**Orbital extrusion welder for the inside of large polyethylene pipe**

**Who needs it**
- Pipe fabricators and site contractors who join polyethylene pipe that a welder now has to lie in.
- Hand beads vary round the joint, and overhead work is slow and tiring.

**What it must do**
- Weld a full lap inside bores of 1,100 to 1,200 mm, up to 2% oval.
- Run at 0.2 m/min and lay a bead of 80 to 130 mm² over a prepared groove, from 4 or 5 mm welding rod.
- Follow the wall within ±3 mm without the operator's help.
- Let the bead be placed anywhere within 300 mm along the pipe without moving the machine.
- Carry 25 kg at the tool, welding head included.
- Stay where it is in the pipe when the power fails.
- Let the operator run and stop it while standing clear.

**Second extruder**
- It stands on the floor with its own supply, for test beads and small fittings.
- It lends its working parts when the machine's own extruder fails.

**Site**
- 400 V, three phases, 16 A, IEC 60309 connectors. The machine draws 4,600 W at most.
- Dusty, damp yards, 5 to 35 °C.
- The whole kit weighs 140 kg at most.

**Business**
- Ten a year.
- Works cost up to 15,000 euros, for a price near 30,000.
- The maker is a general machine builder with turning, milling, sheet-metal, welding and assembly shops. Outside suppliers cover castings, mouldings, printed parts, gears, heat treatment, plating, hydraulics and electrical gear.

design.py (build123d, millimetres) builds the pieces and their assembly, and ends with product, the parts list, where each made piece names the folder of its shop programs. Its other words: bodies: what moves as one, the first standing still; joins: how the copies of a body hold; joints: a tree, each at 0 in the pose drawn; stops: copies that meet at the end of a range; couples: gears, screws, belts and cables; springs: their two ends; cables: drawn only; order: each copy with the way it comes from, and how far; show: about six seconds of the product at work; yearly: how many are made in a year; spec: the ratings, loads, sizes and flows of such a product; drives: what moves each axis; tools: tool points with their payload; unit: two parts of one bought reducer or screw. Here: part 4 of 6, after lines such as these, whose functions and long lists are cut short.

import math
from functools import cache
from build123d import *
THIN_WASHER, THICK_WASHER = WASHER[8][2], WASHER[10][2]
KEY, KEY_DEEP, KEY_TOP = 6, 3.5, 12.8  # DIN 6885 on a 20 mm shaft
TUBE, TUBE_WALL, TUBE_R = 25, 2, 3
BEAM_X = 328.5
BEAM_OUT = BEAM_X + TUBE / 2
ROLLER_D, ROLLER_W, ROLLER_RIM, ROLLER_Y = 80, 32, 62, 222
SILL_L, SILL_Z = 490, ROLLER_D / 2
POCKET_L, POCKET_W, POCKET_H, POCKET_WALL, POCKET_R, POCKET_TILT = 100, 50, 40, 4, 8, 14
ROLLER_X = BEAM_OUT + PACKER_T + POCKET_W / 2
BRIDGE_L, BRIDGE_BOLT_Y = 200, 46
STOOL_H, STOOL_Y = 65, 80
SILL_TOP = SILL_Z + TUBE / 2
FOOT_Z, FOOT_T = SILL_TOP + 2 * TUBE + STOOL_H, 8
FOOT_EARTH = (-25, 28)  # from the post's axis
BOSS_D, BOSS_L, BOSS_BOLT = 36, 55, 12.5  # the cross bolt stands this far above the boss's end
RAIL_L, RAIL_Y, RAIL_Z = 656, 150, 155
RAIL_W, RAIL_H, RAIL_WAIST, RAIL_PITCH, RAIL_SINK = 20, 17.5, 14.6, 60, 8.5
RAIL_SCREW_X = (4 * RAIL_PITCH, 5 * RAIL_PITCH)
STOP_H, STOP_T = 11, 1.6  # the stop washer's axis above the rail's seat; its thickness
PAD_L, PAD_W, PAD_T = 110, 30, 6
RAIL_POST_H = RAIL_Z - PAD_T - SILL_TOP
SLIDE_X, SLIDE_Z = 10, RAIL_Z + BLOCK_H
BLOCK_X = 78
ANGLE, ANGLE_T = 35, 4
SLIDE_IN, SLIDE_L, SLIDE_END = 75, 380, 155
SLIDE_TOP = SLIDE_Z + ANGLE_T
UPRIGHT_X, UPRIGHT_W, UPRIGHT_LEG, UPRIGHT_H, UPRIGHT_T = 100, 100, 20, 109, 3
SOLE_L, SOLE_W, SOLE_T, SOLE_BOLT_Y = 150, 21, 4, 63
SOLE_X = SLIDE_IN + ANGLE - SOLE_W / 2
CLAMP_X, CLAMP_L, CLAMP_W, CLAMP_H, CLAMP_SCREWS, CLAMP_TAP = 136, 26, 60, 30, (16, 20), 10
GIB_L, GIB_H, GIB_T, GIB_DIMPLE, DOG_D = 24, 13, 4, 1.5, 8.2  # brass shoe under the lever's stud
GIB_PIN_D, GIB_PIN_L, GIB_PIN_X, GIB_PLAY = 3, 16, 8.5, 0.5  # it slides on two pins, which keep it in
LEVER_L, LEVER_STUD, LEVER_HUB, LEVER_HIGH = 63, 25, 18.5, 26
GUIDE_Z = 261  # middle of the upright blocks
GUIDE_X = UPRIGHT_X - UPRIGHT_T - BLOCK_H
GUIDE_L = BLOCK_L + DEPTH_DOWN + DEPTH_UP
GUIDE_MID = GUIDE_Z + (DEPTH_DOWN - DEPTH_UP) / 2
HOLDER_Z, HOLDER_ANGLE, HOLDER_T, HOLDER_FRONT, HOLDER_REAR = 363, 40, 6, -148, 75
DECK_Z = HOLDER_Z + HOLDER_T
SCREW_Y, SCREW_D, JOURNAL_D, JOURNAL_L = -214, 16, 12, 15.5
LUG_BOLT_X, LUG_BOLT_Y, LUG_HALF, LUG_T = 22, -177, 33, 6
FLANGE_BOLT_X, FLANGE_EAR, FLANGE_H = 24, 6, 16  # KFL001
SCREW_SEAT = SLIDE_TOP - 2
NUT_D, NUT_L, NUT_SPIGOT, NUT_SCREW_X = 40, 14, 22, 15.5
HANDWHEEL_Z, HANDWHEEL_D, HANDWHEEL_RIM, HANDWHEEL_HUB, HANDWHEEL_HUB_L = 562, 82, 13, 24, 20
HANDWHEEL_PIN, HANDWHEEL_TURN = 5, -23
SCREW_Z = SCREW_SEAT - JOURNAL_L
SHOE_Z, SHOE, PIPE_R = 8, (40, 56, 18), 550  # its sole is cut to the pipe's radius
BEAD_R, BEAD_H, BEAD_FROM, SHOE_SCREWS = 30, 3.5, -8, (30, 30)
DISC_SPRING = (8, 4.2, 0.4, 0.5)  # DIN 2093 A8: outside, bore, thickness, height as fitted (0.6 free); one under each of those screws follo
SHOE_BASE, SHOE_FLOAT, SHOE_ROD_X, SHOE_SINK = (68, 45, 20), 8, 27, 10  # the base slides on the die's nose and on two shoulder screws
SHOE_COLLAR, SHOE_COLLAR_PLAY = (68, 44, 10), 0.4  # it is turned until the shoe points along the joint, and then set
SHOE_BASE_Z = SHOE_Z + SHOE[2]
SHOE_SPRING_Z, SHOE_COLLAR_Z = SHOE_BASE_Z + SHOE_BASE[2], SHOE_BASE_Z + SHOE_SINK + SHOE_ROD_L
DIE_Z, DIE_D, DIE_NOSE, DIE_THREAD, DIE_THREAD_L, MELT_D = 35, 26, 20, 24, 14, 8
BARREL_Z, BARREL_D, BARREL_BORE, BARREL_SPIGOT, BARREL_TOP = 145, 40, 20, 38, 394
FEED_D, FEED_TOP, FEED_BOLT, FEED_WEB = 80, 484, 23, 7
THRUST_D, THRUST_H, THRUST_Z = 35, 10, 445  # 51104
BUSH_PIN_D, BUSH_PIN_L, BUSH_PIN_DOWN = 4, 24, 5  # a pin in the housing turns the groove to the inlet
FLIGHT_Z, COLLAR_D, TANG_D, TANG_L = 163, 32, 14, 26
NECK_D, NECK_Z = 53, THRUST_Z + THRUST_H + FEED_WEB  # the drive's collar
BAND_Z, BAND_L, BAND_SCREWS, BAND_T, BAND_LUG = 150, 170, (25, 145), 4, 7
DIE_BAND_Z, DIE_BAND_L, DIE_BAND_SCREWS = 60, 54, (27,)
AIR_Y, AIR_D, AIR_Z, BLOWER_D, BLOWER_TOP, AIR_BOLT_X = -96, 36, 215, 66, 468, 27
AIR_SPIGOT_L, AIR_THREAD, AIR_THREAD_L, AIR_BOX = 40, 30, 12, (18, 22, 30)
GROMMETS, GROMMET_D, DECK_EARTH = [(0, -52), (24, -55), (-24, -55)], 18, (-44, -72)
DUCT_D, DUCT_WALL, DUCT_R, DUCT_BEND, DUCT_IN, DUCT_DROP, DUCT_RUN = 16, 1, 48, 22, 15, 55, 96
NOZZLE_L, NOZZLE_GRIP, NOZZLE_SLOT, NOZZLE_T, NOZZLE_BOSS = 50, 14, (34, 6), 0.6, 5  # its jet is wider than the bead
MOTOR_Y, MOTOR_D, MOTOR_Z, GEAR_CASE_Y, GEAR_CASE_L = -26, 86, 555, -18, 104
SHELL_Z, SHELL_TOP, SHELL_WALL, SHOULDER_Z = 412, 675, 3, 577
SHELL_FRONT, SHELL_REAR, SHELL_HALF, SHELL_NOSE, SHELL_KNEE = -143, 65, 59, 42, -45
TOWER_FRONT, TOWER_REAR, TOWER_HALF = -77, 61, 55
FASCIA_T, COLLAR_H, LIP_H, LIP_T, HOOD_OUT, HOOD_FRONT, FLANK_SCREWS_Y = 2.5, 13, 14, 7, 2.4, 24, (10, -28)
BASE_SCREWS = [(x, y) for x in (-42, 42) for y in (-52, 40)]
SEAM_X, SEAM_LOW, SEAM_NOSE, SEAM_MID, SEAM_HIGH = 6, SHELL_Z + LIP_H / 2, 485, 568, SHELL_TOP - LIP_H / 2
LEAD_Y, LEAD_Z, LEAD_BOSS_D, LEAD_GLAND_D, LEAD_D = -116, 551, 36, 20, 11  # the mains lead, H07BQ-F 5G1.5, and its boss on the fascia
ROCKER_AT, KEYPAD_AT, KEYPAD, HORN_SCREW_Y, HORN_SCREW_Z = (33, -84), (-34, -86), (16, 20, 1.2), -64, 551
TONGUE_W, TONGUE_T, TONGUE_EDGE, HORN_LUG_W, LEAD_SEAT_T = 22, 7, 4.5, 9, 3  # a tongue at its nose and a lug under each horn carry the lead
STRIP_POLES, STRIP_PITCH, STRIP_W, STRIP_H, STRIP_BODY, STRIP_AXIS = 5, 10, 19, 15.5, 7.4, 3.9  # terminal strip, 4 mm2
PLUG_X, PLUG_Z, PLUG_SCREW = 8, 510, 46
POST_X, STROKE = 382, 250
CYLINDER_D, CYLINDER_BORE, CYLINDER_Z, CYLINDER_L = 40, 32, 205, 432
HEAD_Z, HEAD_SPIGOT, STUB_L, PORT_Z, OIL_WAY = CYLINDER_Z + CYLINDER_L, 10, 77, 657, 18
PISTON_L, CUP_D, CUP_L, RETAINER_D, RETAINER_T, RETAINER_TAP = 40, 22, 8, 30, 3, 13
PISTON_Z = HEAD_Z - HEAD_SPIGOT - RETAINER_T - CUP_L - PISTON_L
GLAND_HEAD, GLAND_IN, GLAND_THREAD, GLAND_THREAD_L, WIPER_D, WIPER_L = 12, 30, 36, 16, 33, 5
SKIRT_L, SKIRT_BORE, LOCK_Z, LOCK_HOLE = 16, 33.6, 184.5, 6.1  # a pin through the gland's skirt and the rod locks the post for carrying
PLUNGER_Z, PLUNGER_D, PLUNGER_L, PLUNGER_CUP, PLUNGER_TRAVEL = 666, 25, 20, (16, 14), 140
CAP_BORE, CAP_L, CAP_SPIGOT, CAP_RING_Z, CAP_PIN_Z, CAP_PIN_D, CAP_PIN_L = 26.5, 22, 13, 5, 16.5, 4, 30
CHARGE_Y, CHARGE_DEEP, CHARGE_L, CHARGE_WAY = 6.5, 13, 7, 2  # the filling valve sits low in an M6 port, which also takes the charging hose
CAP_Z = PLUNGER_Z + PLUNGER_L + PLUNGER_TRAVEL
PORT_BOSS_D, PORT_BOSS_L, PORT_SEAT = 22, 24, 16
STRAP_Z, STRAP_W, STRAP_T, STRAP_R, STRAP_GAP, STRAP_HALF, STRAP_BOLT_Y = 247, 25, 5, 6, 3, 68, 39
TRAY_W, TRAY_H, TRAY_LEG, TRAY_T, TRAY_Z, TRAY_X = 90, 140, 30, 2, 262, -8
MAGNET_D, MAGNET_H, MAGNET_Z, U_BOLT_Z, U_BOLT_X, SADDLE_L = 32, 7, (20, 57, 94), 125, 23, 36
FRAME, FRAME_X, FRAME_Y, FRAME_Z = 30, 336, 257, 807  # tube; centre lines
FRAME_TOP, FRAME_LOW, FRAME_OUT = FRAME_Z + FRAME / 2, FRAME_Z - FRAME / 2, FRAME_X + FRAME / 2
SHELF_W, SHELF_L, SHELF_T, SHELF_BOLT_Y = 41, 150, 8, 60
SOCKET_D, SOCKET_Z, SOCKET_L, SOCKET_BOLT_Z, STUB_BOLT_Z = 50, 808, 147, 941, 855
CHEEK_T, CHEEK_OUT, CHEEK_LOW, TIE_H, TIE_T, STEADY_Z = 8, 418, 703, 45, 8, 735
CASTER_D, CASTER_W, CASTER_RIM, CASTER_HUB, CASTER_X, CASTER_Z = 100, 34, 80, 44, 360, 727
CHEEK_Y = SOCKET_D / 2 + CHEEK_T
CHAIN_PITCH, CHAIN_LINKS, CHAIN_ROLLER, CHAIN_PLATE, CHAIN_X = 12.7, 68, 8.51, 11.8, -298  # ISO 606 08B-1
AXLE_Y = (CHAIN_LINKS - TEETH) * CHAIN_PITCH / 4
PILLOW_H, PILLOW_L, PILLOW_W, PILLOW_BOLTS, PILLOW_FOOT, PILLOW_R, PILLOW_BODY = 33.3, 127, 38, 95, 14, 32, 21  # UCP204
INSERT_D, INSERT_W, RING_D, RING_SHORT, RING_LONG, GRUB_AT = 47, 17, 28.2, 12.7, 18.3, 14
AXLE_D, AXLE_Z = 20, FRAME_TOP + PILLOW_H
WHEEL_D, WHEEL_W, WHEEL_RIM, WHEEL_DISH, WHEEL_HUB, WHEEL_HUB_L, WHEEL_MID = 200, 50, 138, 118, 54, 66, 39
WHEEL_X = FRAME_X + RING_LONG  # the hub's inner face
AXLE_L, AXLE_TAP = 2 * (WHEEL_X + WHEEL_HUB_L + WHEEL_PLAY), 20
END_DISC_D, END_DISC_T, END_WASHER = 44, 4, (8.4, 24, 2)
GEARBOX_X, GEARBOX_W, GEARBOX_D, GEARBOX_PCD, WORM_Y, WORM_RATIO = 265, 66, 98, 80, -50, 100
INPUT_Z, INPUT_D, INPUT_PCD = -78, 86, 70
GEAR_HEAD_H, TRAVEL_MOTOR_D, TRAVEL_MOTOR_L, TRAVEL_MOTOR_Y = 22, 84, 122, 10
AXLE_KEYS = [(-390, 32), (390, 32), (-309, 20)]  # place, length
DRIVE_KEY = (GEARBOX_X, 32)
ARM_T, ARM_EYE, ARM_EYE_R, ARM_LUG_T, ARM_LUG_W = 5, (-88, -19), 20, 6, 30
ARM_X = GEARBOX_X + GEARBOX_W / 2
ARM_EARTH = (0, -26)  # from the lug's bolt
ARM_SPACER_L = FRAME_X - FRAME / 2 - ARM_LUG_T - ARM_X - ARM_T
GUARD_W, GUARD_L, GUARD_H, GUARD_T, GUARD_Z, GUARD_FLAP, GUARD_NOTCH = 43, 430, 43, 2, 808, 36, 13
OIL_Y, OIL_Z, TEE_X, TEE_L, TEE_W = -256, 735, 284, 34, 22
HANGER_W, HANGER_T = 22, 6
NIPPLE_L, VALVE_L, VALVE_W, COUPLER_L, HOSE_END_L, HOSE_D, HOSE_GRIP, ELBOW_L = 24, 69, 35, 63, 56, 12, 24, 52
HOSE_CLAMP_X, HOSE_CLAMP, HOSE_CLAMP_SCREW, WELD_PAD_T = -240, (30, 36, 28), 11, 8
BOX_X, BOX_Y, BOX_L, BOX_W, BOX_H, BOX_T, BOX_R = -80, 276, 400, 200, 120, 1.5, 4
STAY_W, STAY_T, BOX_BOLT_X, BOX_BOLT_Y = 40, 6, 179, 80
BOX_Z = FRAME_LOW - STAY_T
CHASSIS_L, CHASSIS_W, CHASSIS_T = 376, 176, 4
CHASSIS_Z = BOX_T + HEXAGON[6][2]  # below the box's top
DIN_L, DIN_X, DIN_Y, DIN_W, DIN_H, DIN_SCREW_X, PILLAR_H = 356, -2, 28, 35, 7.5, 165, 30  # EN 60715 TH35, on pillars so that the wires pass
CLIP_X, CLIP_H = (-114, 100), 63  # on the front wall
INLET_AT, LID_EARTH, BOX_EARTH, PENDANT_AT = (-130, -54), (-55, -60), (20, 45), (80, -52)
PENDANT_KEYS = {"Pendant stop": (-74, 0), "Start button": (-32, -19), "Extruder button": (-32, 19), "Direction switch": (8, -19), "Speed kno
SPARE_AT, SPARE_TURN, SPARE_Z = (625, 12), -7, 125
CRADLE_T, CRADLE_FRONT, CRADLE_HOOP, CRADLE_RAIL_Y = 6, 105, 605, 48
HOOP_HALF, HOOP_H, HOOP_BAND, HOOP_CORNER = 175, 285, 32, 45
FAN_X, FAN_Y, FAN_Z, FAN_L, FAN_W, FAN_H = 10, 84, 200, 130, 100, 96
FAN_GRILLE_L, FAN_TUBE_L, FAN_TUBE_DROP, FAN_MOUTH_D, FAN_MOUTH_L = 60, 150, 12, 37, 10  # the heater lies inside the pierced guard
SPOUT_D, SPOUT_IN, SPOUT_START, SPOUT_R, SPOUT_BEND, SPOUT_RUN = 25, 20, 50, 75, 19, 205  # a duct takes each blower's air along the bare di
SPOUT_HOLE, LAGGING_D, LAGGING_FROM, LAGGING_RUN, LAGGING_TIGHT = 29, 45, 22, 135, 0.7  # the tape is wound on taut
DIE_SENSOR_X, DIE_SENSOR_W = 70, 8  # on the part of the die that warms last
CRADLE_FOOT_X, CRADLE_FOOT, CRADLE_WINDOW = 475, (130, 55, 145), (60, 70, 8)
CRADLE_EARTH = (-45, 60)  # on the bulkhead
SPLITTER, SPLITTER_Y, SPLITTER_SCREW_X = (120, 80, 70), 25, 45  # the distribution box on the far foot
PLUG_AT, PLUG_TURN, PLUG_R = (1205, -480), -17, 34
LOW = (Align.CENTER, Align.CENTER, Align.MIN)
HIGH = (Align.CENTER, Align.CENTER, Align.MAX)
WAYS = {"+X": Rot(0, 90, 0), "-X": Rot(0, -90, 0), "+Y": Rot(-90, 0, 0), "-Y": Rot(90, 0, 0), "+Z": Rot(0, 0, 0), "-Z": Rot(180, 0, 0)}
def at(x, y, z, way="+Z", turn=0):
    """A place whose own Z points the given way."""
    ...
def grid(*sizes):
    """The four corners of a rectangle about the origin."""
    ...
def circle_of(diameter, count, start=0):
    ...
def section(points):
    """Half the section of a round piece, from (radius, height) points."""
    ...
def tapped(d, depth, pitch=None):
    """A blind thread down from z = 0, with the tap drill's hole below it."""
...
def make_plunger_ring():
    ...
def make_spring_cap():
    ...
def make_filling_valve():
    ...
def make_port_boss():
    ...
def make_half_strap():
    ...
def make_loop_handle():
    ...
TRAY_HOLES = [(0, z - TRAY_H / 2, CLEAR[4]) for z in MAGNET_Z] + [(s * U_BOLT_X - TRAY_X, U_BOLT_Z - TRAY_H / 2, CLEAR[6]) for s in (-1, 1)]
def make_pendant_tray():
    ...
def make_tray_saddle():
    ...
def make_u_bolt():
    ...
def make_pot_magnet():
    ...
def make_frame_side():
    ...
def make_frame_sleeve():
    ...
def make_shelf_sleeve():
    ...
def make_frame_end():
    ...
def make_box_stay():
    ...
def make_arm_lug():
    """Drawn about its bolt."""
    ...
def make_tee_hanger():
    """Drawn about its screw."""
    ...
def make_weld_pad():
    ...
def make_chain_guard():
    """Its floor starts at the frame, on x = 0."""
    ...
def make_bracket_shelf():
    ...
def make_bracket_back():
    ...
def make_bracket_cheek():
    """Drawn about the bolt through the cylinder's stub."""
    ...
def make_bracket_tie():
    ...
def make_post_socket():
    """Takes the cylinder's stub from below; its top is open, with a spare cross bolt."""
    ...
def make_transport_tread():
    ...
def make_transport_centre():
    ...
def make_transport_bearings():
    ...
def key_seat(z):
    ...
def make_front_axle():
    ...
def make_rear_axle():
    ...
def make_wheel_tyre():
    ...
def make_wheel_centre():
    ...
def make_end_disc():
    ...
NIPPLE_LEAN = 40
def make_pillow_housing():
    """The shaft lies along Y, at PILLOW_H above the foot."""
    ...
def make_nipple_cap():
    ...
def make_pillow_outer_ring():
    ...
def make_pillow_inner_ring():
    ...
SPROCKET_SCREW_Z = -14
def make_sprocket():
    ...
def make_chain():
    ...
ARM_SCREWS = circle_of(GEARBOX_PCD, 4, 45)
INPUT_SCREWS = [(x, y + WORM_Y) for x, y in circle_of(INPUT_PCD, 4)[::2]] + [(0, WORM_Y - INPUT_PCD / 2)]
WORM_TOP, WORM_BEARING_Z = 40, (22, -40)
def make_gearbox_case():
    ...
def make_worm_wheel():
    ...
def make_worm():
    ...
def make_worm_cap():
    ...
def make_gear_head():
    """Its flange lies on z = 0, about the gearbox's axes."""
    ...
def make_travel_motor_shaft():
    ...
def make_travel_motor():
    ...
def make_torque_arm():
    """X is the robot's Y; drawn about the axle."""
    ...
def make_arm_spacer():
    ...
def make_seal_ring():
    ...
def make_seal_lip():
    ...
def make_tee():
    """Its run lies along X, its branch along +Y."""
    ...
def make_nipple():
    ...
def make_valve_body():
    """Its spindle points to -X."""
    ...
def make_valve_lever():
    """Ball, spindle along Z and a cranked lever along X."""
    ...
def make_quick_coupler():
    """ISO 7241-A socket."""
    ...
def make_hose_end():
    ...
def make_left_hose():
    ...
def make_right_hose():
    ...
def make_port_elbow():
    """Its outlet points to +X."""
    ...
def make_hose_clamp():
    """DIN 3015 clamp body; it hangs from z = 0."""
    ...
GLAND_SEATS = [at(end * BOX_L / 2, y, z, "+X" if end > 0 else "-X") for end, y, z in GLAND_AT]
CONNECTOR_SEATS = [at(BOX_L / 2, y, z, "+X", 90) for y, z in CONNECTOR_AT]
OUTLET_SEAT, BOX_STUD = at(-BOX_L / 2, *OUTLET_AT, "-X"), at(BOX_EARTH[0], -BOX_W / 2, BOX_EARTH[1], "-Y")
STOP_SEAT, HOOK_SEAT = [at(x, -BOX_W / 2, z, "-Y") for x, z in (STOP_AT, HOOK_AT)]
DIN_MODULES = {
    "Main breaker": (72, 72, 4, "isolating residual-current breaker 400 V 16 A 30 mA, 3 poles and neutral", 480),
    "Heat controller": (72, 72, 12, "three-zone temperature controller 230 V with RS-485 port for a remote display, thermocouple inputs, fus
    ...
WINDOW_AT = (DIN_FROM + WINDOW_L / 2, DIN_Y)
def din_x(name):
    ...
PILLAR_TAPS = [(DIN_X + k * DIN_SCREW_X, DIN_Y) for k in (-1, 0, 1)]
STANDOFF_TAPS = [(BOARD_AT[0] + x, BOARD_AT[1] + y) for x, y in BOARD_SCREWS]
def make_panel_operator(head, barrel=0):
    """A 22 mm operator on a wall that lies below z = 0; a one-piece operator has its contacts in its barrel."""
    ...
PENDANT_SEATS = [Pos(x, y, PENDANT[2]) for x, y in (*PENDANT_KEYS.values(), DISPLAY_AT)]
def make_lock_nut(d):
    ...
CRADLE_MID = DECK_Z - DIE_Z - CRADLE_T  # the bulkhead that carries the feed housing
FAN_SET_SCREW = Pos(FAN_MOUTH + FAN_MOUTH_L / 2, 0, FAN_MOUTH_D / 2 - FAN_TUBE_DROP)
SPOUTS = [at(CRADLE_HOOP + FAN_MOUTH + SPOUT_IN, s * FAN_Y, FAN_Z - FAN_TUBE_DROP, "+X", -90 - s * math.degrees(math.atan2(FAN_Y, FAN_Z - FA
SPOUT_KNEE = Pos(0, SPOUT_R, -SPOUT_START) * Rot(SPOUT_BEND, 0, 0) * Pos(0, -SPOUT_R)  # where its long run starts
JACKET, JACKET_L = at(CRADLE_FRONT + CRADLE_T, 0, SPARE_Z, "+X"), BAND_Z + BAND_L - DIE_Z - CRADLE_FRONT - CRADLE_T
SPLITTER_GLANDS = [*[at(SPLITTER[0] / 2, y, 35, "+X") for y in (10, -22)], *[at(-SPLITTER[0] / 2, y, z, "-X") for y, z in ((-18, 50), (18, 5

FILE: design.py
def make_distribution_box():
    with BuildPart() as box:
        add(plate(rectangle(*SPLITTER[:2], 6), SPLITTER[2]))
        with Locations((-18, 0, SPLITTER[2])):
            add(plate(rectangle(74, 56, 3), 10))  # flap over the breaker
        with Locations((40, 0, SPLITTER[2])):
            add(make_panel_operator("lever"))
        for place, d in zip(SPLITTER_GLANDS, (20, 16, 16, 16, 16, 16, 12)):
            with Locations(place):
                add(make_cable_gland(d))
        with Locations(*[at(x, 0, 0, "-Z") for x in (-SPLITTER_SCREW_X, SPLITTER_SCREW_X)]):
            add(tapped(4, 8), mode=Mode.SUBTRACT)
    return box.part


def make_barrel_jacket():
    """Quilted glass felt, with an open slot along one side; it leaves the barrel's heat choke bare."""
    length = JACKET_L
    with BuildPart() as jacket:
        with BuildSketch(Plane.XZ):
            with BuildLine():
                Spline((46, 0), (62, 0.12 * length), (60, 0.3 * length), (66, 0.48 * length), (61, 0.66 * length), (65, 0.85 * length), (52, length))
                Polyline((52, length), (BARREL_D / 2, length), (BARREL_D / 2, 0), (46, 0))
            make_face()
        revolve(axis=Axis.Z)
        Box(2 * BARREL_D, BARREL_D - 4, 3 * length, align=(Align.MIN, Align.CENTER, Align.CENTER), mode=Mode.SUBTRACT)
        with Locations(*[JACKET.inverse() * spout * SPOUT_KNEE for spout in SPOUTS]):
            Cylinder(SPOUT_D / 2 + 0.5, SPOUT_RUN, align=HIGH, mode=Mode.SUBTRACT)
            Cylinder(LAGGING_D / 2 + 0.5, LAGGING_RUN + 0.5, align=HIGH, mode=Mode.SUBTRACT)
    return jacket.part


def along_spout(outside, bore, start, run):
    with BuildPart() as tube:
        with BuildLine(Plane.YZ) as path:
            Line((0, -start), (0, -SPOUT_START))
            bend = JernArc((0, -SPOUT_START), (0, -1), SPOUT_R, SPOUT_BEND)
            PolarLine(bend @ 1, run, SPOUT_BEND - 90)
        with BuildSketch(Plane.XY.offset(-start)):
            Circle(outside / 2)
            Circle(bore / 2, mode=Mode.SUBTRACT)
        sweep(path=path.wire())
    return tube.part


def make_blower_duct():
    return along_spout(SPOUT_D, SPOUT_D - 2 * DUCT_WALL, 0, SPOUT_RUN)


def make_duct_lagging():
    return along_spout(LAGGING_D, SPOUT_D - LAGGING_TIGHT, LAGGING_FROM, LAGGING_RUN)


DIE_SENSOR_END = at(DIE_D / 2 + 14, 0, DIE_SENSOR_W / 2, "+X")


def make_die_sensor():
    """A worm-drive clip with a thermocouple under its band."""
    with BuildPart() as sensor:
        Cylinder(DIE_D / 2 + 0.7, DIE_SENSOR_W, align=LOW)
        with Locations(DIE_SENSOR_END):
            Cylinder(2.5, 15, align=HIGH)
        with Locations(at(0, DIE_D / 2 + 3.5, DIE_SENSOR_W / 2, "+X")):
            Cylinder(3.5, 14)
        Hole(DIE_D / 2)
    return sensor.part


# A hot-air blower lies along X, its mounting ear behind the hoop.


def make_fan_housing():
    with BuildPart() as housing:
        with Locations((FAN_X, 0, -6)):
            Box(FAN_L, FAN_W, FAN_H)
        fillet(housing.edges().filter_by(Axis.X), 12)
        with Locations((CRADLE_T + 4, 0, 30)):
            Box(8, 70, HOOP_H - FAN_Z - 36, align=LOW)
        with Locations(*[at(CRADLE_T, y, HOOP_H - HOOP_BAND / 2 - FAN_Z, "-X") for y in (-25, 25)]):
            Hole(3, depth=10)
    return housing.part


def make_fan_filter():
    x = FAN_X - FAN_L / 2
    with BuildPart() as grille:
        with Locations((x - FAN_GRILLE_L / 2, 0, -6)):
            Box(FAN_GRILLE_L, FAN_W - 8, FAN_H - 8)
        fillet(grille.edges().filter_by(Axis.X), 12)
        with Locations(*[(x - 6 - 8 * k, 0, FAN_H / 2 - 10) for k in range(7)]):
            Box(4, FAN_W, 20, mode=Mode.SUBTRACT)
    return grille.part


def make_fan_tube():
    """The pierced guard, and the heater's tube inside it, whose mouth takes the duct."""
    x, length = FAN_X - FAN_L / 2 - FAN_GRILLE_L, FAN_TUBE_L + FAN_MOUTH_L
    r, s, seat = FAN_MOUTH_D / 2, SPOUT_D / 2 + 0.05, length - SPOUT_IN
    heater = revolve(section([(26, 0), (26, 2), (r, 2), (r, length), (s, length), (s, seat), (s - 1.5, seat), (r - 1, seat - 10), (r - 1, 0)]), Axis.Z)
    with BuildPart() as tube:
        with Locations(at(x, 0, -FAN_TUBE_DROP, "-X")):
            add(make_ring(50, 54, FAN_TUBE_L))
        with Locations(*[Pos(x - 25 - 20 * k, 0, -FAN_TUBE_DROP) * Rot(turn + 22 * (k % 2), 0, 0) for k in range(6) for turn in (0, 45, 90, 135)]):
            Hole(4)
        with Locations(at(x, 0, -FAN_TUBE_DROP, "-X")):
            add(heater)
        with Locations(FAN_SET_SCREW):
            Hole(2.5, depth=r)
    return tube.part


def make_fan_cap():
    x = FAN_X + FAN_L / 2
    with BuildPart() as cap:
        with Locations(at(x, 0, -6, "+X")):
            add(revolve(section([(0, 0), (40, 0), (36, 50), (20, 62), (17, 105), (0, 105)]), Axis.Z, mode=Mode.PRIVATE))
    return cap.part


def make_mains_plug():
    """IEC 60309, 400 V 16 A; the lead comes in at z = 0."""
    with BuildPart() as plug:
        revolve(section([(5.7, 0), (15, 0), (16, 20), (25, 32), (27, 85), (PLUG_R, 87), (PLUG_R, 97), (0, 97), (0, 30), (5.7, 30)]), Axis.Z)
        with Locations((0, 0, 2)):
            with PolarLocations(15.5, 8):
                Box(3, 3, 16, align=LOW)  # ribs of the gland nut
    return plug.part


def make_plug_shroud():
    with BuildPart() as shroud:
        revolve(section([(0, 97), (28, 97), (28, 140), (25, 140), (25, 104), (0, 104)]), Axis.Z)
        with Locations(*[(x, y, 104) for x, y in circle_of(26, 5)]):
            Cylinder(2.5, 32, align=LOW)
    return shroud.part


# ======== Places


def both(*places):
    """On the right, and again turned half round on the left."""
    return [Rot(0, 0, turn) * place for turn in (0, 180) for place in places]


def pair(size):
    return (-size, size)


def beyond(places, distance, flip=False):
    """Along each place's own Z; flipped, it faces the other way."""
    return [place * Pos(0, 0, distance) * Rot(180 * flip, 0, 0) for place in places]


def on(base, *places):
    return [base * place for place in places]


ROLLERS = both(*[at(ROLLER_X, y, SILL_Z, "+X") for y in pair(ROLLER_Y)])
POCKETS = both(*[Pos(ROLLER_X, s * ROLLER_Y, SILL_Z) * Rot(s * POCKET_TILT, 0, 0) for s in pair(1)])
BRIDGE_BOLTS = both(*[at(BEAM_X, y, SILL_Z - TUBE / 2, "-Z") for y in pair(BRIDGE_BOLT_Y)])
FOOT_BOLTS = beyond(BRIDGE_BOLTS, -2 * TUBE - STOOL_H)
BOSS_BOLTS = [at(x, -BOSS_D / 2, ROD_Z + BOSS_BOLT, "-Y") for x in (POST_X, -POST_X)]
RAILS = [Pos(0, y, RAIL_Z) for y in pair(RAIL_Y)]

SLIDE = Pos(SLIDE_X, 0, 0)
GUIDES = on(SLIDE, *both(at(GUIDE_X, 0, GUIDE_MID, "+X")))
BLOCKS = [rail * Pos(SLIDE_X + x, 0, 0) for rail in RAILS for x in pair(BLOCK_X)] + on(SLIDE, *both(at(GUIDE_X, 0, GUIDE_Z, "+X")))

RAIL_ENDS = [rail * end for rails, length in ((RAILS, RAIL_L), (GUIDES, GUIDE_L)) for rail in rails for end in both(at(length / 2, 0, STOP_H, "+X"))]
SIDE_ANGLES = on(SLIDE, *both(Pos(SLIDE_IN, 0, SLIDE_Z)))
END_ANGLES = on(SLIDE, *both(at(0, -SLIDE_END, SLIDE_Z, turn=-90)))
BLOCK_SCREWS = [angle * Pos(x, y, ANGLE_T) for angles, holes in ((SIDE_ANGLES, SIDE_ANGLE_HOLES[:4]), (END_ANGLES, END_ANGLE_HOLES[::2])) for angle in angles for x, y, _ in holes]
SOLE_BOLTS = on(SLIDE, *both(*[Pos(SOLE_X, y, SLIDE_TOP + SOLE_T) for y in pair(SOLE_BOLT_Y)]))
UPRIGHTS = on(SLIDE, *both(at(UPRIGHT_X, 0, UPRIGHT_Z, "-X", -90)))
CLAMP = SLIDE * Pos(CLAMP_X, -RAIL_Y, SLIDE_TOP)
GIB = CLAMP * at(0, -RAIL_W / 2, CLAMP_STUD_Z, "-Y")
LEVER = GIB * at(0, 0, GIB_T - GIB_DIMPLE + LEVER_STUD, turn=190)
GIB_PINS = [GIB * Pos(x, 0, GIB_PLAY) for x in pair(GIB_PIN_X)]
LUG_BOLTS, NUT_LUG_BOLTS = [[SLIDE * at(x, LUG_BOLT_Y, z, "-Z") for x in pair(LUG_BOLT_X)] for z in (SLIDE_Z, HOLDER_Z)]
FLANGE_BOLTS = [SLIDE * at(x, SCREW_Y, SLIDE_TOP - FLANGE_EAR, "-Z") for x in pair(FLANGE_BOLT_X)]
DEPTH = SLIDE * at(0, SCREW_Y, 0, turn=HANDWHEEL_TURN)
SPARE = at(*SPARE_AT, 0, turn=SPARE_TURN)
EXTRUDERS = [SLIDE, SPARE * at(-DIE_Z, 0, SPARE_Z, "+X", 90)]
FEEDS = [EXTRUDERS[0], EXTRUDERS[1] * Rot(0, 0, 180)]  # the second rod inlet faces away from the distribution box
DIE_SENSOR = SPARE * at(DIE_SENSOR_X, 0, SPARE_Z, "+X")
FANS = [SPARE * Pos(CRADLE_HOOP, y, FAN_Z) for y in pair(FAN_Y)]
MAINS_PLUG = at(*PLUG_AT, PLUG_R, turn=PLUG_TURN) * WAYS["+X"]
SPLITTER_AT = SPARE * Pos(CRADLE_FOOT_X, CRADLE_RAIL_Y + (TUBE + CRADLE_FOOT[2]) / 2 + SPLITTER_Y, CRADLE_FOOT[1])
SHOE_RODS = [SLIDE * Pos(x, 0, 0) for x in pair(SHOE_ROD_X)]
DUCT_END = SLIDE * Pos(0, AIR_Y + DUCT_R, AIR_Z + DUCT_IN - DUCT_DROP) * Rot(DUCT_BEND, 0, 0) * Pos(0, -DUCT_R, -DUCT_RUN)
LEAD_GLAND = SLIDE * Pos(0, LEAD_Y, LEAD_Z)
SHELL_SCREWS = SKIRT_SCREWS + HOOD_SCREWS + beyond(PLUG_SCREWS, 3) + HORN_SCREWS + NOSE_SCREWS
HEAD_PLUG = SLIDE * at(PLUG_X + 10, SHELL_REAR, PLUG_Z, "+Y")

POSTS = both(Pos(POST_X, 0, 0))
LOCKS = [at(x, CYLINDER_D / 2, LOCK_Z, "+Y") for x in (POST_X, -POST_X)]
STRAP_BOLTS = both(*[at(POST_X - STRAP_GAP / 2 - STRAP_T, y, STRAP_Z, "-X") for y in pair(STRAP_BOLT_Y)])
TRAY = at(POST_X + TRAY_X, -CYLINDER_D / 2 - TUBE, TRAY_Z + TRAY_H / 2, "-Y")
MAGNETS = [TRAY * Pos(x, y, TRAY_T) for x, y, _ in TRAY_HOLES[:3]]
ELBOWS = [at(POST_X - PORT_SEAT - PORT_BOSS_L, 0, PORT_Z, "-X"), at(PORT_SEAT + PORT_BOSS_L - POST_X, 0, PORT_Z, "+X", -90)]

SHELF_BOLTS = both(*[at(FRAME_X, y, FRAME_LOW - SHELF_T, "-Z") for y in pair(SHELF_BOLT_Y)])
CASTERS = both(*[at(CASTER_X, s * (CHEEK_Y + CASTER_HUB / 2), CASTER_Z, way) for s, way in ((-1, "-Y"), (1, "+Y"))])
STEADIES = both(at(POST_X + CYLINDER_D / 2, 0, STEADY_Z, "+X"))
STUB_BOLTS = [at(x, -CHEEK_Y, STUB_BOLT_Z, "-Y") for x in (POST_X, -POST_X)]
SOCKET_BOLTS = [at(x + SOCKET_D / 2, 0, SOCKET_BOLT_Z, "+X") for x in (POST_X, -POST_X)]

AXLES = [at(0, y, AXLE_Z, "+X") for y in pair(AXLE_Y)]  # front, rear
HUBS = [axle * side for axle in AXLES for side in (Rot(0, 0, 0), Rot(180, 0, 0))]  # Z points outward: right, left
PILLOWS = [at(x, y, FRAME_TOP, turn=-90) for y in pair(AXLE_Y) for x in (FRAME_X, -FRAME_X)]
PILLOW_BOLTS_AT = [pillow * at(x, 0, -FRAME, "-Z") for pillow in PILLOWS for x in pair(PILLOW_BOLTS / 2)]
GEARBOX = Pos(GEARBOX_X, AXLE_Y, AXLE_Z)
WORM_WHEEL = GEARBOX * at(0, 0, 0, "+X")
WORM = GEARBOX * Pos(0, WORM_Y, 0)
TRAVEL_MOTOR = GEARBOX * Pos(0, TRAVEL_MOTOR_Y, INPUT_Z - GEAR_HEAD_H)
ARM = at(ARM_X, AXLE_Y, AXLE_Z, "+X", 90)
ARM_PIN = ARM * Pos(*ARM_EYE)

TEE = Pos(TEE_X, OIL_Y, OIL_Z)
NIPPLES = on(TEE, at(-TEE_L / 2, 0, 0, "-X"), at(0, TEE_L / 2, 0, "+Y", -90), at(TEE_L / 2, 0, 0, "+X"))
VALVES = beyond(NIPPLES[:2], NIPPLE_L)  # to the left post, to the right post
VALVE_LEVERS = [valve * at(0, 0, VALVE_L / 2, "-X", turn) for valve, turn in zip(VALVES, (0, -90))]
HOSE_ENDS = beyond(VALVES, VALVE_L) + [elbow * at(TEE_W / 2 + 4, 0, ELBOW_L, "+X") for elbow in ELBOWS]
PORT_SEALS = NIPPLES + beyond(NIPPLES, NIPPLE_L, True) + HOSE_ENDS + ELBOWS
HOSE_CLAMP_AT = Pos(HOSE_CLAMP_X, OIL_Y, FRAME_LOW - WELD_PAD_T)

BOX = at(BOX_X, BOX_Y, BOX_Z, "-Z")
CHASSIS = BOX * Pos(0, 0, CHASSIS_Z + CHASSIS_T)
PANEL = BOX * Pos(0, 0, BOX_H)
# Holder, lower deck, cradle and frame, which are tapped, then the studs of lid and box; each takes one wire.
EARTH_POINTS = [SLIDE * at(*DECK_EARTH, HOLDER_Z, "-Z"), POSTS[0] * at(*FOOT_EARTH, FOOT_Z, "-Z", -90), SPARE * at(CRADLE_MID + CRADLE_T, 0, 0, "+X", 90) * Pos(*CRADLE_EARTH),
                ARM_PIN * at(*ARM_EARTH, ARM_T + ARM_SPACER_L, "-Z"), PANEL * at(*LID_EARTH, -BOX_T, "-Z"), BOX * BOX_STUD * at(0, 0, -BOX_T, "-Z", 180)]
STANDOFFS, PILLARS = [[CHASSIS * Pos(x, y) for x, y in taps] for taps in (STANDOFF_TAPS, PILLAR_TAPS)]
BOX_GLANDS, CONNECTORS, OUTLET = on(BOX, *GLAND_SEATS), on(BOX, *CONNECTOR_SEATS), BOX * OUTLET_SEAT
CLIPS = [BOX * at(x, BOX_W / 2, CLIP_H, "+Y") for x in CLIP_X]
MAINS_INLET, WINDOW, STOWED = [PANEL * Pos(*place) for place in (INLET_AT, WINDOW_AT, PENDANT_AT)]
STOP_BUTTON, LEAD_HOOK = on(BOX, STOP_SEAT, HOOK_SEAT)
KEYS = dict(zip(PENDANT_KEYS, on(STOWED, *PENDANT_SEATS)))
MODULES = {name: CHASSIS * Pos(din_x(name), DIN_Y, PILLAR_H) for name in DIN_MODULES}

if __name__ == "__main__":
    assembly = Compound(children=[
        # Side beams
        *[p * make_sill() for p in both(Pos(BEAM_X, 0, SILL_Z))],  # Sill
        *[p * make_rail_post() for p in both(*[at(BEAM_X, y, SILL_TOP + RAIL_POST_H / 2, way) for y, way in zip(pair(RAIL_Y), ("+Y", "-Y"))])],  # Rail post
        *[p * make_rail_pad() for p in both(*[Pos(BEAM_OUT - PAD_L / 2, y, RAIL_Z - PAD_T) for y in pair(RAIL_Y)])],  # Rail pad
        *[p * make_packer() for p in both(*[at(BEAM_OUT, y, SILL_Z, "+X", 90) for y in pair(ROLLER_Y)])],  # Packer
        *[p * make_roller_pocket() for p in POCKETS],  # Roller pocket
        *[p * make_roller_tread() for p in ROLLERS],  # Roller tread
        *[p * make_roller_centre() for p in ROLLERS],  # Roller centre
        *[p * make_roller_bearings() for p in ROLLERS],  # Roller bearings
        *[p * make_washer(8) for p in beyond(ROLLERS, POCKET_W / 2)],  # Roller washer
        *[p * make_hex_bolt(8, 60) for p in beyond(ROLLERS, POCKET_W / 2 + THIN_WASHER)],  # Roller bolt
        *[p * make_bridge_tube() for p in both(Pos(BEAM_X, 0, SILL_TOP + TUBE / 2), at(BEAM_X, 0, FOOT_Z - TUBE / 2, "-Z"))],  # Bridge tube
        *[p * make_stool() for p in both(*[at(BEAM_X, y, SILL_TOP + TUBE + STOOL_H / 2, way) for y, way in zip(pair(STOOL_Y), ("+Y", "-Y"))])],  # Stool
        *[p * make_beam_sleeve() for p in beyond(BRIDGE_BOLTS, 0, True) + beyond(BRIDGE_BOLTS, -2 * TUBE) + beyond(FOOT_BOLTS, 0, True)],  # Beam sleeve
        *[p * make_hex_bolt(8, 65) for p in BRIDGE_BOLTS],  # Bridge bolt
        *[p * make_washer(8) for p in beyond(BRIDGE_BOLTS, -2 * TUBE, True)],  # Bridge washer
        *[p * make_nut(8, True) for p in beyond(BRIDGE_BOLTS, -2 * TUBE - THIN_WASHER, True)],  # Bridge nut
        *[p * make_foot_plate() for p in beyond(POSTS, FOOT_Z)],  # Foot plate
        *[p * make_foot_boss() for p in beyond(POSTS, ROD_Z)],  # Foot boss
        *[p * make_hex_bolt(8, 45) for p in FOOT_BOLTS],  # Foot bolt
        *[p * make_washer(8) for p in beyond(FOOT_BOLTS, -TUBE - FOOT_T, True)],  # Foot washer
        *[p * make_nut(8, True) for p in beyond(FOOT_BOLTS, -TUBE - FOOT_T - THIN_WASHER, True)],  # Foot nut
        *[p * make_hex_bolt(8, 50) for p in BOSS_BOLTS],  # Boss bolt
        *[p * make_nut(8, True) for p in beyond(BOSS_BOLTS, -BOSS_D, True)],  # Boss nut
        # Rails
        *[p * make_rail(RAIL_L) for p in RAILS],  # Cross rail
        *[p * make_rail(GUIDE_L) for p in GUIDES],  # Depth rail
        *[p * make_block() for p in BLOCKS],  # Runner block
        *[p * make_block_caps() for p in BLOCKS],  # Block caps
        *[p * make_block_seals() for p in BLOCKS],  # Block seals
        *[p * Pos(s * x, 0, RAIL_H - RAIL_SINK) * make_cap_screw(5, 16) for p in RAILS for s in pair(1) for x in RAIL_SCREW_X],  # Cross rail screw
        *[p * Pos(x, 0, RAIL_H - RAIL_SINK) * make_cap_screw(5, 16) for p in GUIDES for x in (-RAIL_PITCH, 0, RAIL_PITCH)],  # Depth rail screw
        *[p * make_stop_washer() for p in RAIL_ENDS],  # Stop washer
        *[p * make_hex_bolt(6, 10) for p in beyond(RAIL_ENDS, STOP_T)],  # Stop bolt
        # Cross slide
        *[p * make_side_angle() for p in SIDE_ANGLES],  # Side angle
        *[p * make_end_angle() for p in END_ANGLES],  # End angle
        *[p * make_cap_screw(6, 12) for p in BLOCK_SCREWS[2:]],  # Block screw
        *[p * make_cap_screw(6, 16) for p in beyond(BLOCK_SCREWS[:2], SOLE_T)],  # Clamp plate screw
        *[p * make_upright() for p in UPRIGHTS],  # Upright
        *[p * make_upright_sole() for p in on(SLIDE, *both(Pos(SOLE_X, 0, SLIDE_TOP)))],  # Upright sole
        *[p * make_cap_screw(6, 16) for p in SOLE_BOLTS],  # Sole screw
        *[p * make_nut(6, True) for p in beyond(SOLE_BOLTS, -SOLE_T - ANGLE_T, True)],  # Sole nut
        *[p * at(x, y, 0, "-Z") * make_cap_screw(6, 12) for p in UPRIGHTS for x, y in UPRIGHT_HOLES],  # Upright screw
        CLAMP * make_clamp_plate(),  # Clamp plate-1
        CLAMP * make_rail_clamp(),  # Rail clamp-1
        *[CLAMP * Pos(x, y, SOLE_T) * make_cap_screw(5, 12) for x, y in grid(*CLAMP_SCREWS)],  # Clamp screw
        GIB * make_clamp_gib(),  # Clamp gib-1
        *[p * make_spring_pin(GIB_PIN_D, GIB_PIN_L) for p in GIB_PINS],  # Gib pin
        LEVER * make_clamp_lever(),  # Clamp lever-1
        SLIDE * Pos(0, SCREW_Y, SLIDE_TOP) * make_bearing_lug(),  # Bearing lug-1
        SLIDE * Pos(0, SCREW_Y, DECK_Z) * make_nut_lug(),  # Nut lug-1
        *[p * make_hex_bolt(8, 20) for p in LUG_BOLTS],  # Lug bolt
        *[p * make_hex_bolt(8, 25) for p in NUT_LUG_BOLTS],  # Nut lug bolt
        *[p * make_nut(8, True) for p in beyond(LUG_BOLTS, -ANGLE_T - LUG_T, True) + beyond(NUT_LUG_BOLTS, -HOLDER_T - LUG_T, True)],  # Lug nut
        SLIDE * at(0, SCREW_Y, SLIDE_TOP, "-Z") * make_flange_bearing_housing(),  # Flange bearing housing-1
        DEPTH * at(0, 0, SCREW_SEAT, "-Z") * make_flange_bearing_ring(),  # Flange bearing ring-1
        *[p * make_hex_bolt(6, 20) for p in FLANGE_BOLTS],  # Flange bearing bolt
        *[p * make_nut(6, True) for p in beyond(FLANGE_BOLTS, -FLANGE_EAR - LUG_T, True)],  # Flange bearing nut
        DEPTH * Pos(0, 0, SCREW_Z) * make_depth_screw(),  # Depth screw-1
        DEPTH * at(0, 0, SCREW_SEAT - FLANGE_H, "-Z") * make_stop_washer(),  # Journal washer-1
        DEPTH * at(0, 0, SCREW_SEAT - FLANGE_H - STOP_T, "-Z") * make_hex_bolt(6, 12),  # Journal bolt-1
        DEPTH * Pos(0, 0, HANDWHEEL_Z) * make_handwheel(),  # Handwheel-1
        DEPTH * at(0, -HANDWHEEL_HUB / 2, HANDWHEEL_Z + HANDWHEEL_PIN, "+Y") * make_spring_pin(4, HANDWHEEL_HUB),  # Spring pin-1
        # Tool holder
        *[SLIDE * at(x, 0, HOLDER_Z, "+X", 90) * make_holder_side() for x in (HOLDER_HALF, -GUIDE_X)],  # Holder side
        SLIDE * at(0, HOLDER_FRONT, HOLDER_Z, turn=-90) * make_holder_angle(),  # Holder angle-1
        SLIDE * at(0, HOLDER_REAR, HOLDER_Z + HOLDER_ANGLE / 2, "+Y") * make_holder_back(),  # Holder back-1
        *[SLIDE * p * make_holder_wing() for p in (Pos(GUIDE_X, 0, HOLDER_Z), at(-GUIDE_X, 0, HOLDER_Z + ANGLE_T, "-Z", 180))],  # Holder wing
        SLIDE * Pos(0, 0, HOLDER_Z) * make_holder_deck(),  # Holder deck-1
        SLIDE * Pos(0, SCREW_Y, DECK_Z - NUT_L) * make_depth_nut(),  # Depth nut-1
        *[SLIDE * at(x, SCREW_Y, DECK_Z - NUT_L, "-Z") * make_cap_screw(4, 20) for x in pair(NUT_SCREW_X)],  # Depth nut screw
        # Welding head
        *[p * Pos(0, 0, DECK_Z) * make_feed_housing() for p in FEEDS],  # Feed housing
        *[p * Pos(0, 0, BARREL_TOP) * make_feed_bush() for p in FEEDS],  # Feed bush
        *[p * at(-FEED_D / 2, 0, BUSH_TOP - BUSH_PIN_DOWN, "+X") * make_spring_pin(BUSH_PIN_D, BUSH_PIN_L) for p in FEEDS],  # Bush pin
        *[p * ROD_GUIDE * make_rod_guide() for p in FEEDS],  # Rod guide
        *[p * at(0, 0, KNIFE_Z, "-Y") * make_rod_knife() for p in EXTRUDERS],  # Rod knife
        *[p * at(x, y, HOLDER_Z, "-Z") * make_cap_screw(6, 16) for p in EXTRUDERS for x, y in grid(2 * FEED_BOLT, 2 * FEED_BOLT)],  # Feed housing screw
        *[p * Pos(0, 0, THRUST_Z) * make_thrust_washer(BARREL_BORE, THRUST_D - 0.2) for p in EXTRUDERS],  # Thrust shaft washer
        *[p * Pos(0, 0, THRUST_Z + THRUST_H / 2) * make_thrust_cage() for p in EXTRUDERS],  # Thrust ball cage
        *[p * at(0, 0, THRUST_Z + THRUST_H, "-Z") * make_thrust_washer(BARREL_BORE + 1, THRUST_D) for p in EXTRUDERS],  # Thrust housing washer
        *[p * Pos(0, 0, FLIGHT_Z) * make_extruder_screw() for p in EXTRUDERS],  # Extruder screw
        *[p * at(0, TANG_D / 2 - 3, FLIGHT_Z + SCREW_KEY[0], "+Y", 90) * make_key(5, SCREW_KEY[1]) for p in EXTRUDERS],  # Extruder key
        *[p * Pos(0, 0, BARREL_Z) * make_extruder_barrel() for p in EXTRUDERS],  # Extruder barrel
        *[p * q * make_set_screw(8, 12) for p in EXTRUDERS for q in both(at(NECK_D / 2 + 12, 0, NECK_SCREW_Z, "+X"))],  # Neck set screw
        *[p * Pos(0, 0, DIE_Z) * make_die() for p in EXTRUDERS],  # Die
        *[p * make_drive_gear_case() for p in EXTRUDERS],  # Drive gear case
        *[p * make_drive_spindle() for p in EXTRUDERS],  # Drive spindle
        *[p * Pos(0, MOTOR_Y, 0) * make_drive_armature() for p in EXTRUDERS],  # Drive armature
        *[p * Pos(0, MOTOR_Y, 0) * make_drive_field() for p in EXTRUDERS],  # Drive field
        *[p * make_drive_housing() for p in EXTRUDERS],  # Drive housing
        *[p * make_drive_trigger() for p in EXTRUDERS],  # Drive trigger
        *[p * q * make_pan_screw(4, 12) for p in EXTRUDERS for q in CAP_SCREWS],  # Drive cap screw
        SLIDE * Pos(0, 0, BAND_Z) * make_band_heater(BARREL_D, BAND_L, BAND_SCREWS),  # Band heater-1
        SLIDE * Pos(0, 0, DIE_BAND_Z) * make_band_heater(DIE_D, DIE_BAND_L, DIE_BAND_SCREWS),  # Die heater-1
        *[SLIDE * Pos(BAND_LUG, 0, z) * p * make_cap_screw(5, 16) for z, places in ((BAND_Z, band_screws(BARREL_D, BAND_SCREWS)), (DIE_BAND_Z, band_screws(DIE_D, DIE_BAND_SCREWS))) for p in places],  # Band heater screw
        SLIDE * Pos(0, 0, SHOE_Z) * make_welding_shoe(),  # Welding shoe-1
        SLIDE * Pos(0, 0, SHOE_BASE_Z) * make_shoe_base(),  # Shoe base-1
        *[SLIDE * Pos(0, 0, SHOE_Z) * p * make_shoe_bar() for p in SHOE_BARS],  # Shoe bar
        *[SLIDE * Pos(x, y, SHOE_SPRING_Z) * make_disc_spring() for x, y in grid(*SHOE_SCREWS)],  # Shoe disc spring
        *[SLIDE * Pos(x, y, SHOE_SPRING_Z + DISC_SPRING[3]) * make_cap_screw(4, 30) for x, y in grid(*SHOE_SCREWS)],  # Shoe screw
        SLIDE * Pos(0, 0, SHOE_COLLAR_Z) * make_shoe_collar(),  # Shoe collar-1

        SLIDE * at(0, DIE_D / 2 + 10, SHOE_COLLAR_Z + SHOE_COLLAR[2] / 2, "+Y") * make_set_screw(6, 10),  # Shoe set screw-1
        *[p * make_shoe_spring() for p in beyond(SHOE_RODS, SHOE_SPRING_Z)],  # Shoe spring
        *[p * make_shoulder_screw() for p in beyond(SHOE_RODS, SHOE_COLLAR_Z, True)],  # Shoulder screw
        SLIDE * Pos(0, AIR_Y, DECK_Z) * make_air_blower(),  # Air blower-1
        SLIDE * Pos(0, AIR_Y, DECK_Z - AIR_SPIGOT_L) * make_air_heater(),  # Air heater-1
        *[SLIDE * Pos(x, y, HOLDER_Z) * make_grommet() for x, y in GROMMETS],  # Deck grommet
        *[SLIDE * at(x, AIR_Y, HOLDER_Z, "-Z") * make_cap_screw(5, 16) for x in pair(AIR_BOLT_X)],  # Air blower screw
        SLIDE * Pos(0, AIR_Y, AIR_Z + DUCT_IN) * make_air_duct(),  # Air duct-1
        DUCT_END * make_air_nozzle(),  # Air nozzle-1
        DUCT_END * NOZZLE_SCREW * make_set_screw(4, NOZZLE_BOSS),  # Nozzle set screw-1
        SLIDE * at(0, AIR_Y - DUCT_D / 2 - 6, AIR_Z + 8, "-Y") * make_set_screw(5, 6),  # Duct set screw-1
        SLIDE * make_shell_base(),  # Shell base-1
        *[SLIDE * Pos(x, y, DECK_Z + SHELL_WALL) * make_pan_screw(4, 10) for x, y in BASE_SCREWS],  # Shell base screw
        SLIDE * STRIP * make_strip_housing(),  # Terminal strip-1
        *[SLIDE * STRIP * Pos(p.position) * make_strip_tube() for p in STRIP_WAYS],  # Strip terminal
        *[SLIDE * p * make_pan_screw(2.9, 16, 0.4) for p in beyond(STRIP_SCREWS, STRIP_BODY)],  # Strip screw
        SLIDE * make_left_shell(),  # Left shell-1
        SLIDE * make_right_shell(),  # Right shell-1
        SLIDE * at(0, TOWER_FRONT + SHELL_WALL, SEAM_MID, "+Y") * make_seam_strap(),  # Seam strap-1
        *[SLIDE * p * make_pan_screw(3, 6) for p in STRAP_SCREWS],  # Seam screw
        SLIDE * make_shell_collar(),  # Shell collar-1
        SLIDE * make_shell_hood(),  # Shell hood-1
        SLIDE * make_fascia(),  # Fascia-1
        *[SLIDE * p * make_pan_screw(2.9, 9.5, 0.4) for p in SHELL_SCREWS],  # Shell screw
        *[SLIDE * p * make_insert() for p in beyond(COLLAR_SCREWS, -SHELL_WALL - 0.2)],  # Collar insert
        *[SLIDE * p * make_pan_screw(3, 6) for p in COLLAR_SCREWS],  # Collar screw
        SLIDE * on_roof(*ROCKER_AT, FASCIA_T) * make_rocker_switch(),  # Heater switch-1
        SLIDE * on_roof(*KEYPAD_AT, FASCIA_T) * make_keypad(),  # Blower keypad-1
        LEAD_GLAND * make_cable_gland(LEAD_GLAND_D, 42),  # Lead gland-1
        LEAD_GLAND * at(0, 0, -LEAD_SEAT_T, "-Z") * make_lock_nut(LEAD_GLAND_D),  # Lead gland nut-1
        HEAD_PLUG * make_head_connector(),  # Head connector-1
        # Posts
        *[p * make_piston_rod() for p in beyond(POSTS, ROD_Z)],  # Piston rod
        *[p * make_piston() for p in beyond(POSTS, PISTON_Z)],  # Piston
        *[p * make_piston_seal() for p in beyond(POSTS, PISTON_Z + PISTON_L)],  # Piston seal
        *[p * make_seal_retainer() for p in beyond(POSTS, PISTON_Z + PISTON_L + CUP_L)],  # Seal retainer
        *[p * make_relief_valve() for p in beyond(POSTS, HEAD_Z - HEAD_SPIGOT)],  # Relief valve
        *[p * make_stop_tube() for p in beyond(POSTS, CYLINDER_Z + GLAND_IN)],  # Stop tube
        *[p * make_gland() for p in beyond(POSTS, GLAND_Z)],  # Gland
        *[p * make_wiper() for p in beyond(POSTS, GLAND_Z)],  # Wiper
        *[p * make_lock_pin() for p in LOCKS],  # Lock pin
        *[p * make_lock_handle() for p in LOCKS],  # Lock pin handle
        *[p * make_cylinder_barrel() for p in beyond(POSTS, CYLINDER_Z)],  # Cylinder barrel
        *[p * make_cylinder_head() for p in beyond(POSTS, HEAD_Z)],  # Cylinder head
        *[p * make_plunger() for p in beyond(POSTS, PLUNGER_Z)],  # Plunger
        *[p * make_plunger_ring() for p in beyond(POSTS, PLUNGER_Z + PLUNGER_L / 2)],  # Plunger O-ring
        *[p * make_spring_cap() for p in beyond(POSTS, CAP_Z)],  # Spring cap
        *[p * make_plunger_ring() for p in beyond(POSTS, CAP_Z + CAP_RING_Z)],  # Cap O-ring
        *[p * Pos(0, CHARGE_Y, CAP_Z + CAP_L - CHARGE_DEEP + CHARGE_L) * make_filling_valve() for p in POSTS],  # Filling valve
        *[p * at(-CAP_PIN_L / 2, 0, CAP_Z + CAP_PIN_Z, "+X") * make_spring_pin(CAP_PIN_D, CAP_PIN_L) for p in POSTS],  # Cap pin
        *[p * at(-PORT_SEAT, 0, PORT_Z, "-X") * make_port_boss() for p in POSTS],  # Port boss
        *[p * make_port_elbow() for p in ELBOWS],  # Port elbow
        *[p * q * make_half_strap() for p in POSTS for q in both(Pos(0, 0, STRAP_Z))],  # Half strap
        *[p * Pos(STRAP_GAP / 2 + STRAP_T, 0, STRAP_Z) * make_loop_handle() for p in POSTS],  # Loop handle
        *[p * make_hex_bolt(8, 25) for p in STRAP_BOLTS],  # Strap bolt
        *[p * make_nut(8, True) for p in beyond(STRAP_BOLTS, -STRAP_GAP - 2 * STRAP_T, True)],  # Strap nut
        TRAY * make_pendant_tray(),  # Pendant tray-1
        at(POST_X, -(CYLINDER_D + TUBE) / 2, TRAY_Z + U_BOLT_Z, turn=90) * make_tray_saddle(),  # Tray saddle-1
        Pos(POST_X, 0, TRAY_Z + U_BOLT_Z) * make_u_bolt(),  # U-bolt-1
        *[TRAY * Pos(x, y, TRAY_T) * make_nut(6) for x, y, _ in TRAY_HOLES[3:]],  # U-bolt nut
        *[p * make_pot_magnet() for p in MAGNETS],  # Pot magnet
        *[p * make_nut(4) for p in beyond(MAGNETS, -TRAY_T, True)],  # Magnet nut
        # Upper frame and post brackets
        *[p * make_frame_side() for p in both(Pos(FRAME_X, 0, FRAME_Z))],  # Frame side
        *[p * make_frame_end() for p in both(at(0, -FRAME_Y, FRAME_Z, turn=-90))],  # Frame end
        *[Pos(BOX_X + x, BOX_Y, BOX_Z) * make_box_stay() for x in pair(BOX_BOLT_X)],  # Box stay
        ARM_PIN * Pos(0, 0, ARM_T + ARM_SPACER_L) * make_arm_lug(),  # Arm lug-1
        TEE * at(0, -TEE_W / 2, 0, "-Y") * make_tee_hanger(),  # Tee hanger-1
        HOSE_CLAMP_AT * make_weld_pad(),  # Weld pad-1
        Pos(FRAME / 2 - FRAME_X, 0, GUARD_Z) * make_chain_guard(),  # Chain guard-1
        *[p * make_bracket_shelf() for p in both(Pos(FRAME_OUT - SHELF_W / 2, 0, FRAME_LOW - SHELF_T))],  # Bracket shelf
        *[p * make_bracket_back() for p in both(at(FRAME_OUT, 0, FRAME_LOW - SHELF_T, "+X", 90))],  # Bracket back
        *[p * make_bracket_cheek() for p in both(*[at(POST_X, y, STUB_BOLT_Z, "-Y") for y in (-SOCKET_D / 2, CHEEK_Y)])],  # Bracket cheek
        *[p * make_bracket_tie() for p in both(at(CHEEK_OUT, 0, CHEEK_LOW + TIE_H / 2, "+X", 90))],  # Bracket tie
        *[p * make_post_socket() for p in beyond(POSTS, SOCKET_Z)],  # Post socket
        *[p * make_shelf_sleeve() for p in beyond(SHELF_BOLTS, -SHELF_T - FRAME)],  # Shelf sleeve
        *[p * make_hex_bolt(8, 50) for p in SHELF_BOLTS],  # Shelf bolt
        *[p * make_washer(8) for p in beyond(SHELF_BOLTS, -SHELF_T - FRAME, True)],  # Shelf washer
        *[p * make_nut(8, True) for p in beyond(SHELF_BOLTS, -SHELF_T - FRAME - THIN_WASHER, True)],  # Shelf nut
        *[p * make_hex_bolt(8, 35) for p in beyond(STEADIES, 35)],  # Steady screw
        *[p * make_nut(8) for p in beyond(STEADIES, CHEEK_OUT + TIE_T - POST_X - CYLINDER_D / 2)],  # Steady nut
        *[p * make_hex_bolt(10, 80) for p in STUB_BOLTS],  # Stub bolt
        *[p * make_nut(10, True) for p in beyond(STUB_BOLTS, -2 * CHEEK_Y, True)],  # Stub nut
        *[p * make_hex_bolt(10, 60) for p in SOCKET_BOLTS],  # Socket bolt
        *[p * make_nut(10) for p in beyond(SOCKET_BOLTS, -SOCKET_D, True)],  # Socket nut
        *[p * make_transport_tread() for p in CASTERS],  # Transport tread
        *[p * make_transport_centre() for p in CASTERS],  # Transport centre
        *[p * make_transport_bearings() for p in CASTERS],  # Transport bearings
        *[p * make_washer(8) for p in beyond(CASTERS, CASTER_HUB / 2)],  # Transport washer
        *[p * make_hex_bolt(8, 65) for p in beyond(CASTERS, CASTER_HUB / 2 + THIN_WASHER)],  # Transport bolt
        *[p * make_nut(8, True) for p in beyond(CASTERS, -CASTER_HUB / 2 - CHEEK_T, True)],  # Transport nut
        # Axles and travel drive
        AXLES[0] * make_front_axle(),  # Front axle-1
        AXLES[1] * make_rear_axle(),  # Rear axle-1
        *[p * key_seat(z) * make_key(KEY, length) for p in AXLES for z, length in AXLE_KEYS[:2]],  # Wheel key
        *[p * key_seat(z) * make_key(KEY, length) for p in AXLES for z, length in AXLE_KEYS[2:]],  # Sprocket key
        AXLES[1] * key_seat(DRIVE_KEY[0]) * make_key(KEY, DRIVE_KEY[1]),  # Gearbox key-1
        *[p * make_wheel_tyre() for p in beyond(HUBS, WHEEL_X + WHEEL_MID)],  # Wheel tyre
        *[p * make_wheel_centre() for p in beyond(HUBS, WHEEL_X + WHEEL_MID)],  # Wheel centre
        *[p * make_end_disc() for p in beyond(HUBS, AXLE_L / 2)],  # End disc
        *[p * make_ring(*END_WASHER) for p in beyond(HUBS, AXLE_L / 2 + END_DISC_T)],  # Wheel washer
        *[p * make_cap_screw(8, 20) for p in beyond(HUBS, AXLE_L / 2 + END_DISC_T + END_WASHER[2])],  # Wheel screw
        *[p * make_pillow_housing() for p in PILLOWS],  # Pillow housing
        *[p * Pos(0, 0, PILLOW_H) * Rot(0, NIPPLE_LEAN, 0) * Pos(0, 0, PILLOW_R + 2) * make_nipple_cap() for p in PILLOWS],  # Grease nipple cap
        *[p * make_pillow_outer_ring() for p in beyond(HUBS, FRAME_X)],  # Pillow outer ring
        *[p * make_pillow_inner_ring() for p in beyond(HUBS, FRAME_X)],  # Pillow inner ring
        *[p * Rot(0, 0, turn) * at(-AXLE_D / 2 - 6, 0, GRUB_AT, "-X") * make_set_screw(6, 6) for p in beyond(HUBS, FRAME_X) for turn in pair(60)],  # Pillow set screw
        *[p * make_frame_sleeve() for p in beyond(PILLOW_BOLTS_AT, 0, True)],  # Frame sleeve
        *[p * make_hex_bolt(10, 60) for p in PILLOW_BOLTS_AT],  # Pillow bolt
        *[p * make_washer(10) for p in beyond(PILLOW_BOLTS_AT, -FRAME - PILLOW_FOOT, True)],  # Pillow washer
        *[p * make_nut(10, True) for p in beyond(PILLOW_BOLTS_AT, -FRAME - PILLOW_FOOT - THICK_WASHER, True)],  # Pillow nut
        *[p * make_sprocket() for p in beyond(AXLES, CHAIN_X)],  # Sprocket
        *[p * at(KEY_DEEP - AXLE_D / 2 - KEY - 6, 0, SPROCKET_SCREW_Z, "-X") * make_set_screw(6, 6) for p in beyond(AXLES, CHAIN_X)],  # Sprocket set screw
        at(CHAIN_X, 0, AXLE_Z, "+X", 90) * make_chain(),  # Chain-1
        GEARBOX * make_gearbox_case(),  # Gearbox case-1
        WORM_WHEEL * make_worm_wheel(),  # Worm wheel-1
        WORM_WHEEL * at(0, AXLE_D / 2 + 5, -GEARBOX_W / 2 - 5, "+Y") * make_set_screw(5, 5),  # Gearbox set screw-1
        *[GEARBOX * p * make_ball_bearing(30, 55, 13) for p in both(at(13, 0, 0, "+X"))],  # Worm wheel bearing
        *[GEARBOX * p * make_ring(28, 47.2, 7) for p in both(at(26, 0, 0, "+X"))],  # Gearbox seal
        WORM * make_worm(),  # Worm-1
        *[WORM * Pos(0, 0, z) * make_ball_bearing(12, 28, 8) for z in WORM_BEARING_Z],  # Worm bearing
        WORM * Pos(0, 0, WORM_TOP - 4) * make_worm_cap(),  # Worm cap-1
        GEARBOX * Pos(0, 0, INPUT_Z) * make_gear_head(),  # Gear head-1
        WORM * Pos(0, 0, INPUT_Z) * make_travel_motor_shaft(),  # Travel motor shaft-1
        TRAVEL_MOTOR * make_travel_motor(),  # Travel motor-1
        *[GEARBOX * Pos(x, y, INPUT_Z + 7) * make_cap_screw(6, 16) for x, y in INPUT_SCREWS],  # Motor screw
        ARM * make_torque_arm(),  # Torque arm-1
        *[ARM * Pos(x, y, ARM_T) * make_hex_bolt(6, 12) for x, y in ARM_SCREWS],  # Arm screw
        ARM_PIN * Pos(0, 0, ARM_T) * make_arm_spacer(),  # Arm spacer-1
        ARM_PIN * Rot(180, 0, 0) * make_hex_bolt(8, 35),  # Arm bolt-1
        ARM_PIN * Pos(0, 0, ARM_T + ARM_SPACER_L + ARM_LUG_T) * make_nut(8, True),  # Arm nut-1
        # Oil line
        TEE * make_tee(),  # Tee-1
        TEE * at(0, -TEE_W / 2 - HANGER_T, 0, "-Y") * make_hex_bolt(6, 12),  # Tee screw-1
        *[p * make_nipple() for p in NIPPLES],  # Nipple
        *[p * make_valve_body() for p in VALVES],  # Valve body
        *[p * make_valve_lever() for p in VALVE_LEVERS],  # Valve lever
        NIPPLES[2] * Pos(0, 0, NIPPLE_L) * make_quick_coupler(),  # Quick coupler-1
        *[p * make_hose_end() for p in HOSE_ENDS],  # Hose end
        *[p * make_seal_ring() for p in PORT_SEALS],  # Bonded seal ring
        *[p * make_seal_lip() for p in PORT_SEALS],  # Bonded seal lip
        make_left_hose(),  # Left hose-1
        make_right_hose(),  # Right hose-1
        HOSE_CLAMP_AT * make_hose_clamp(),  # Hose clamp-1
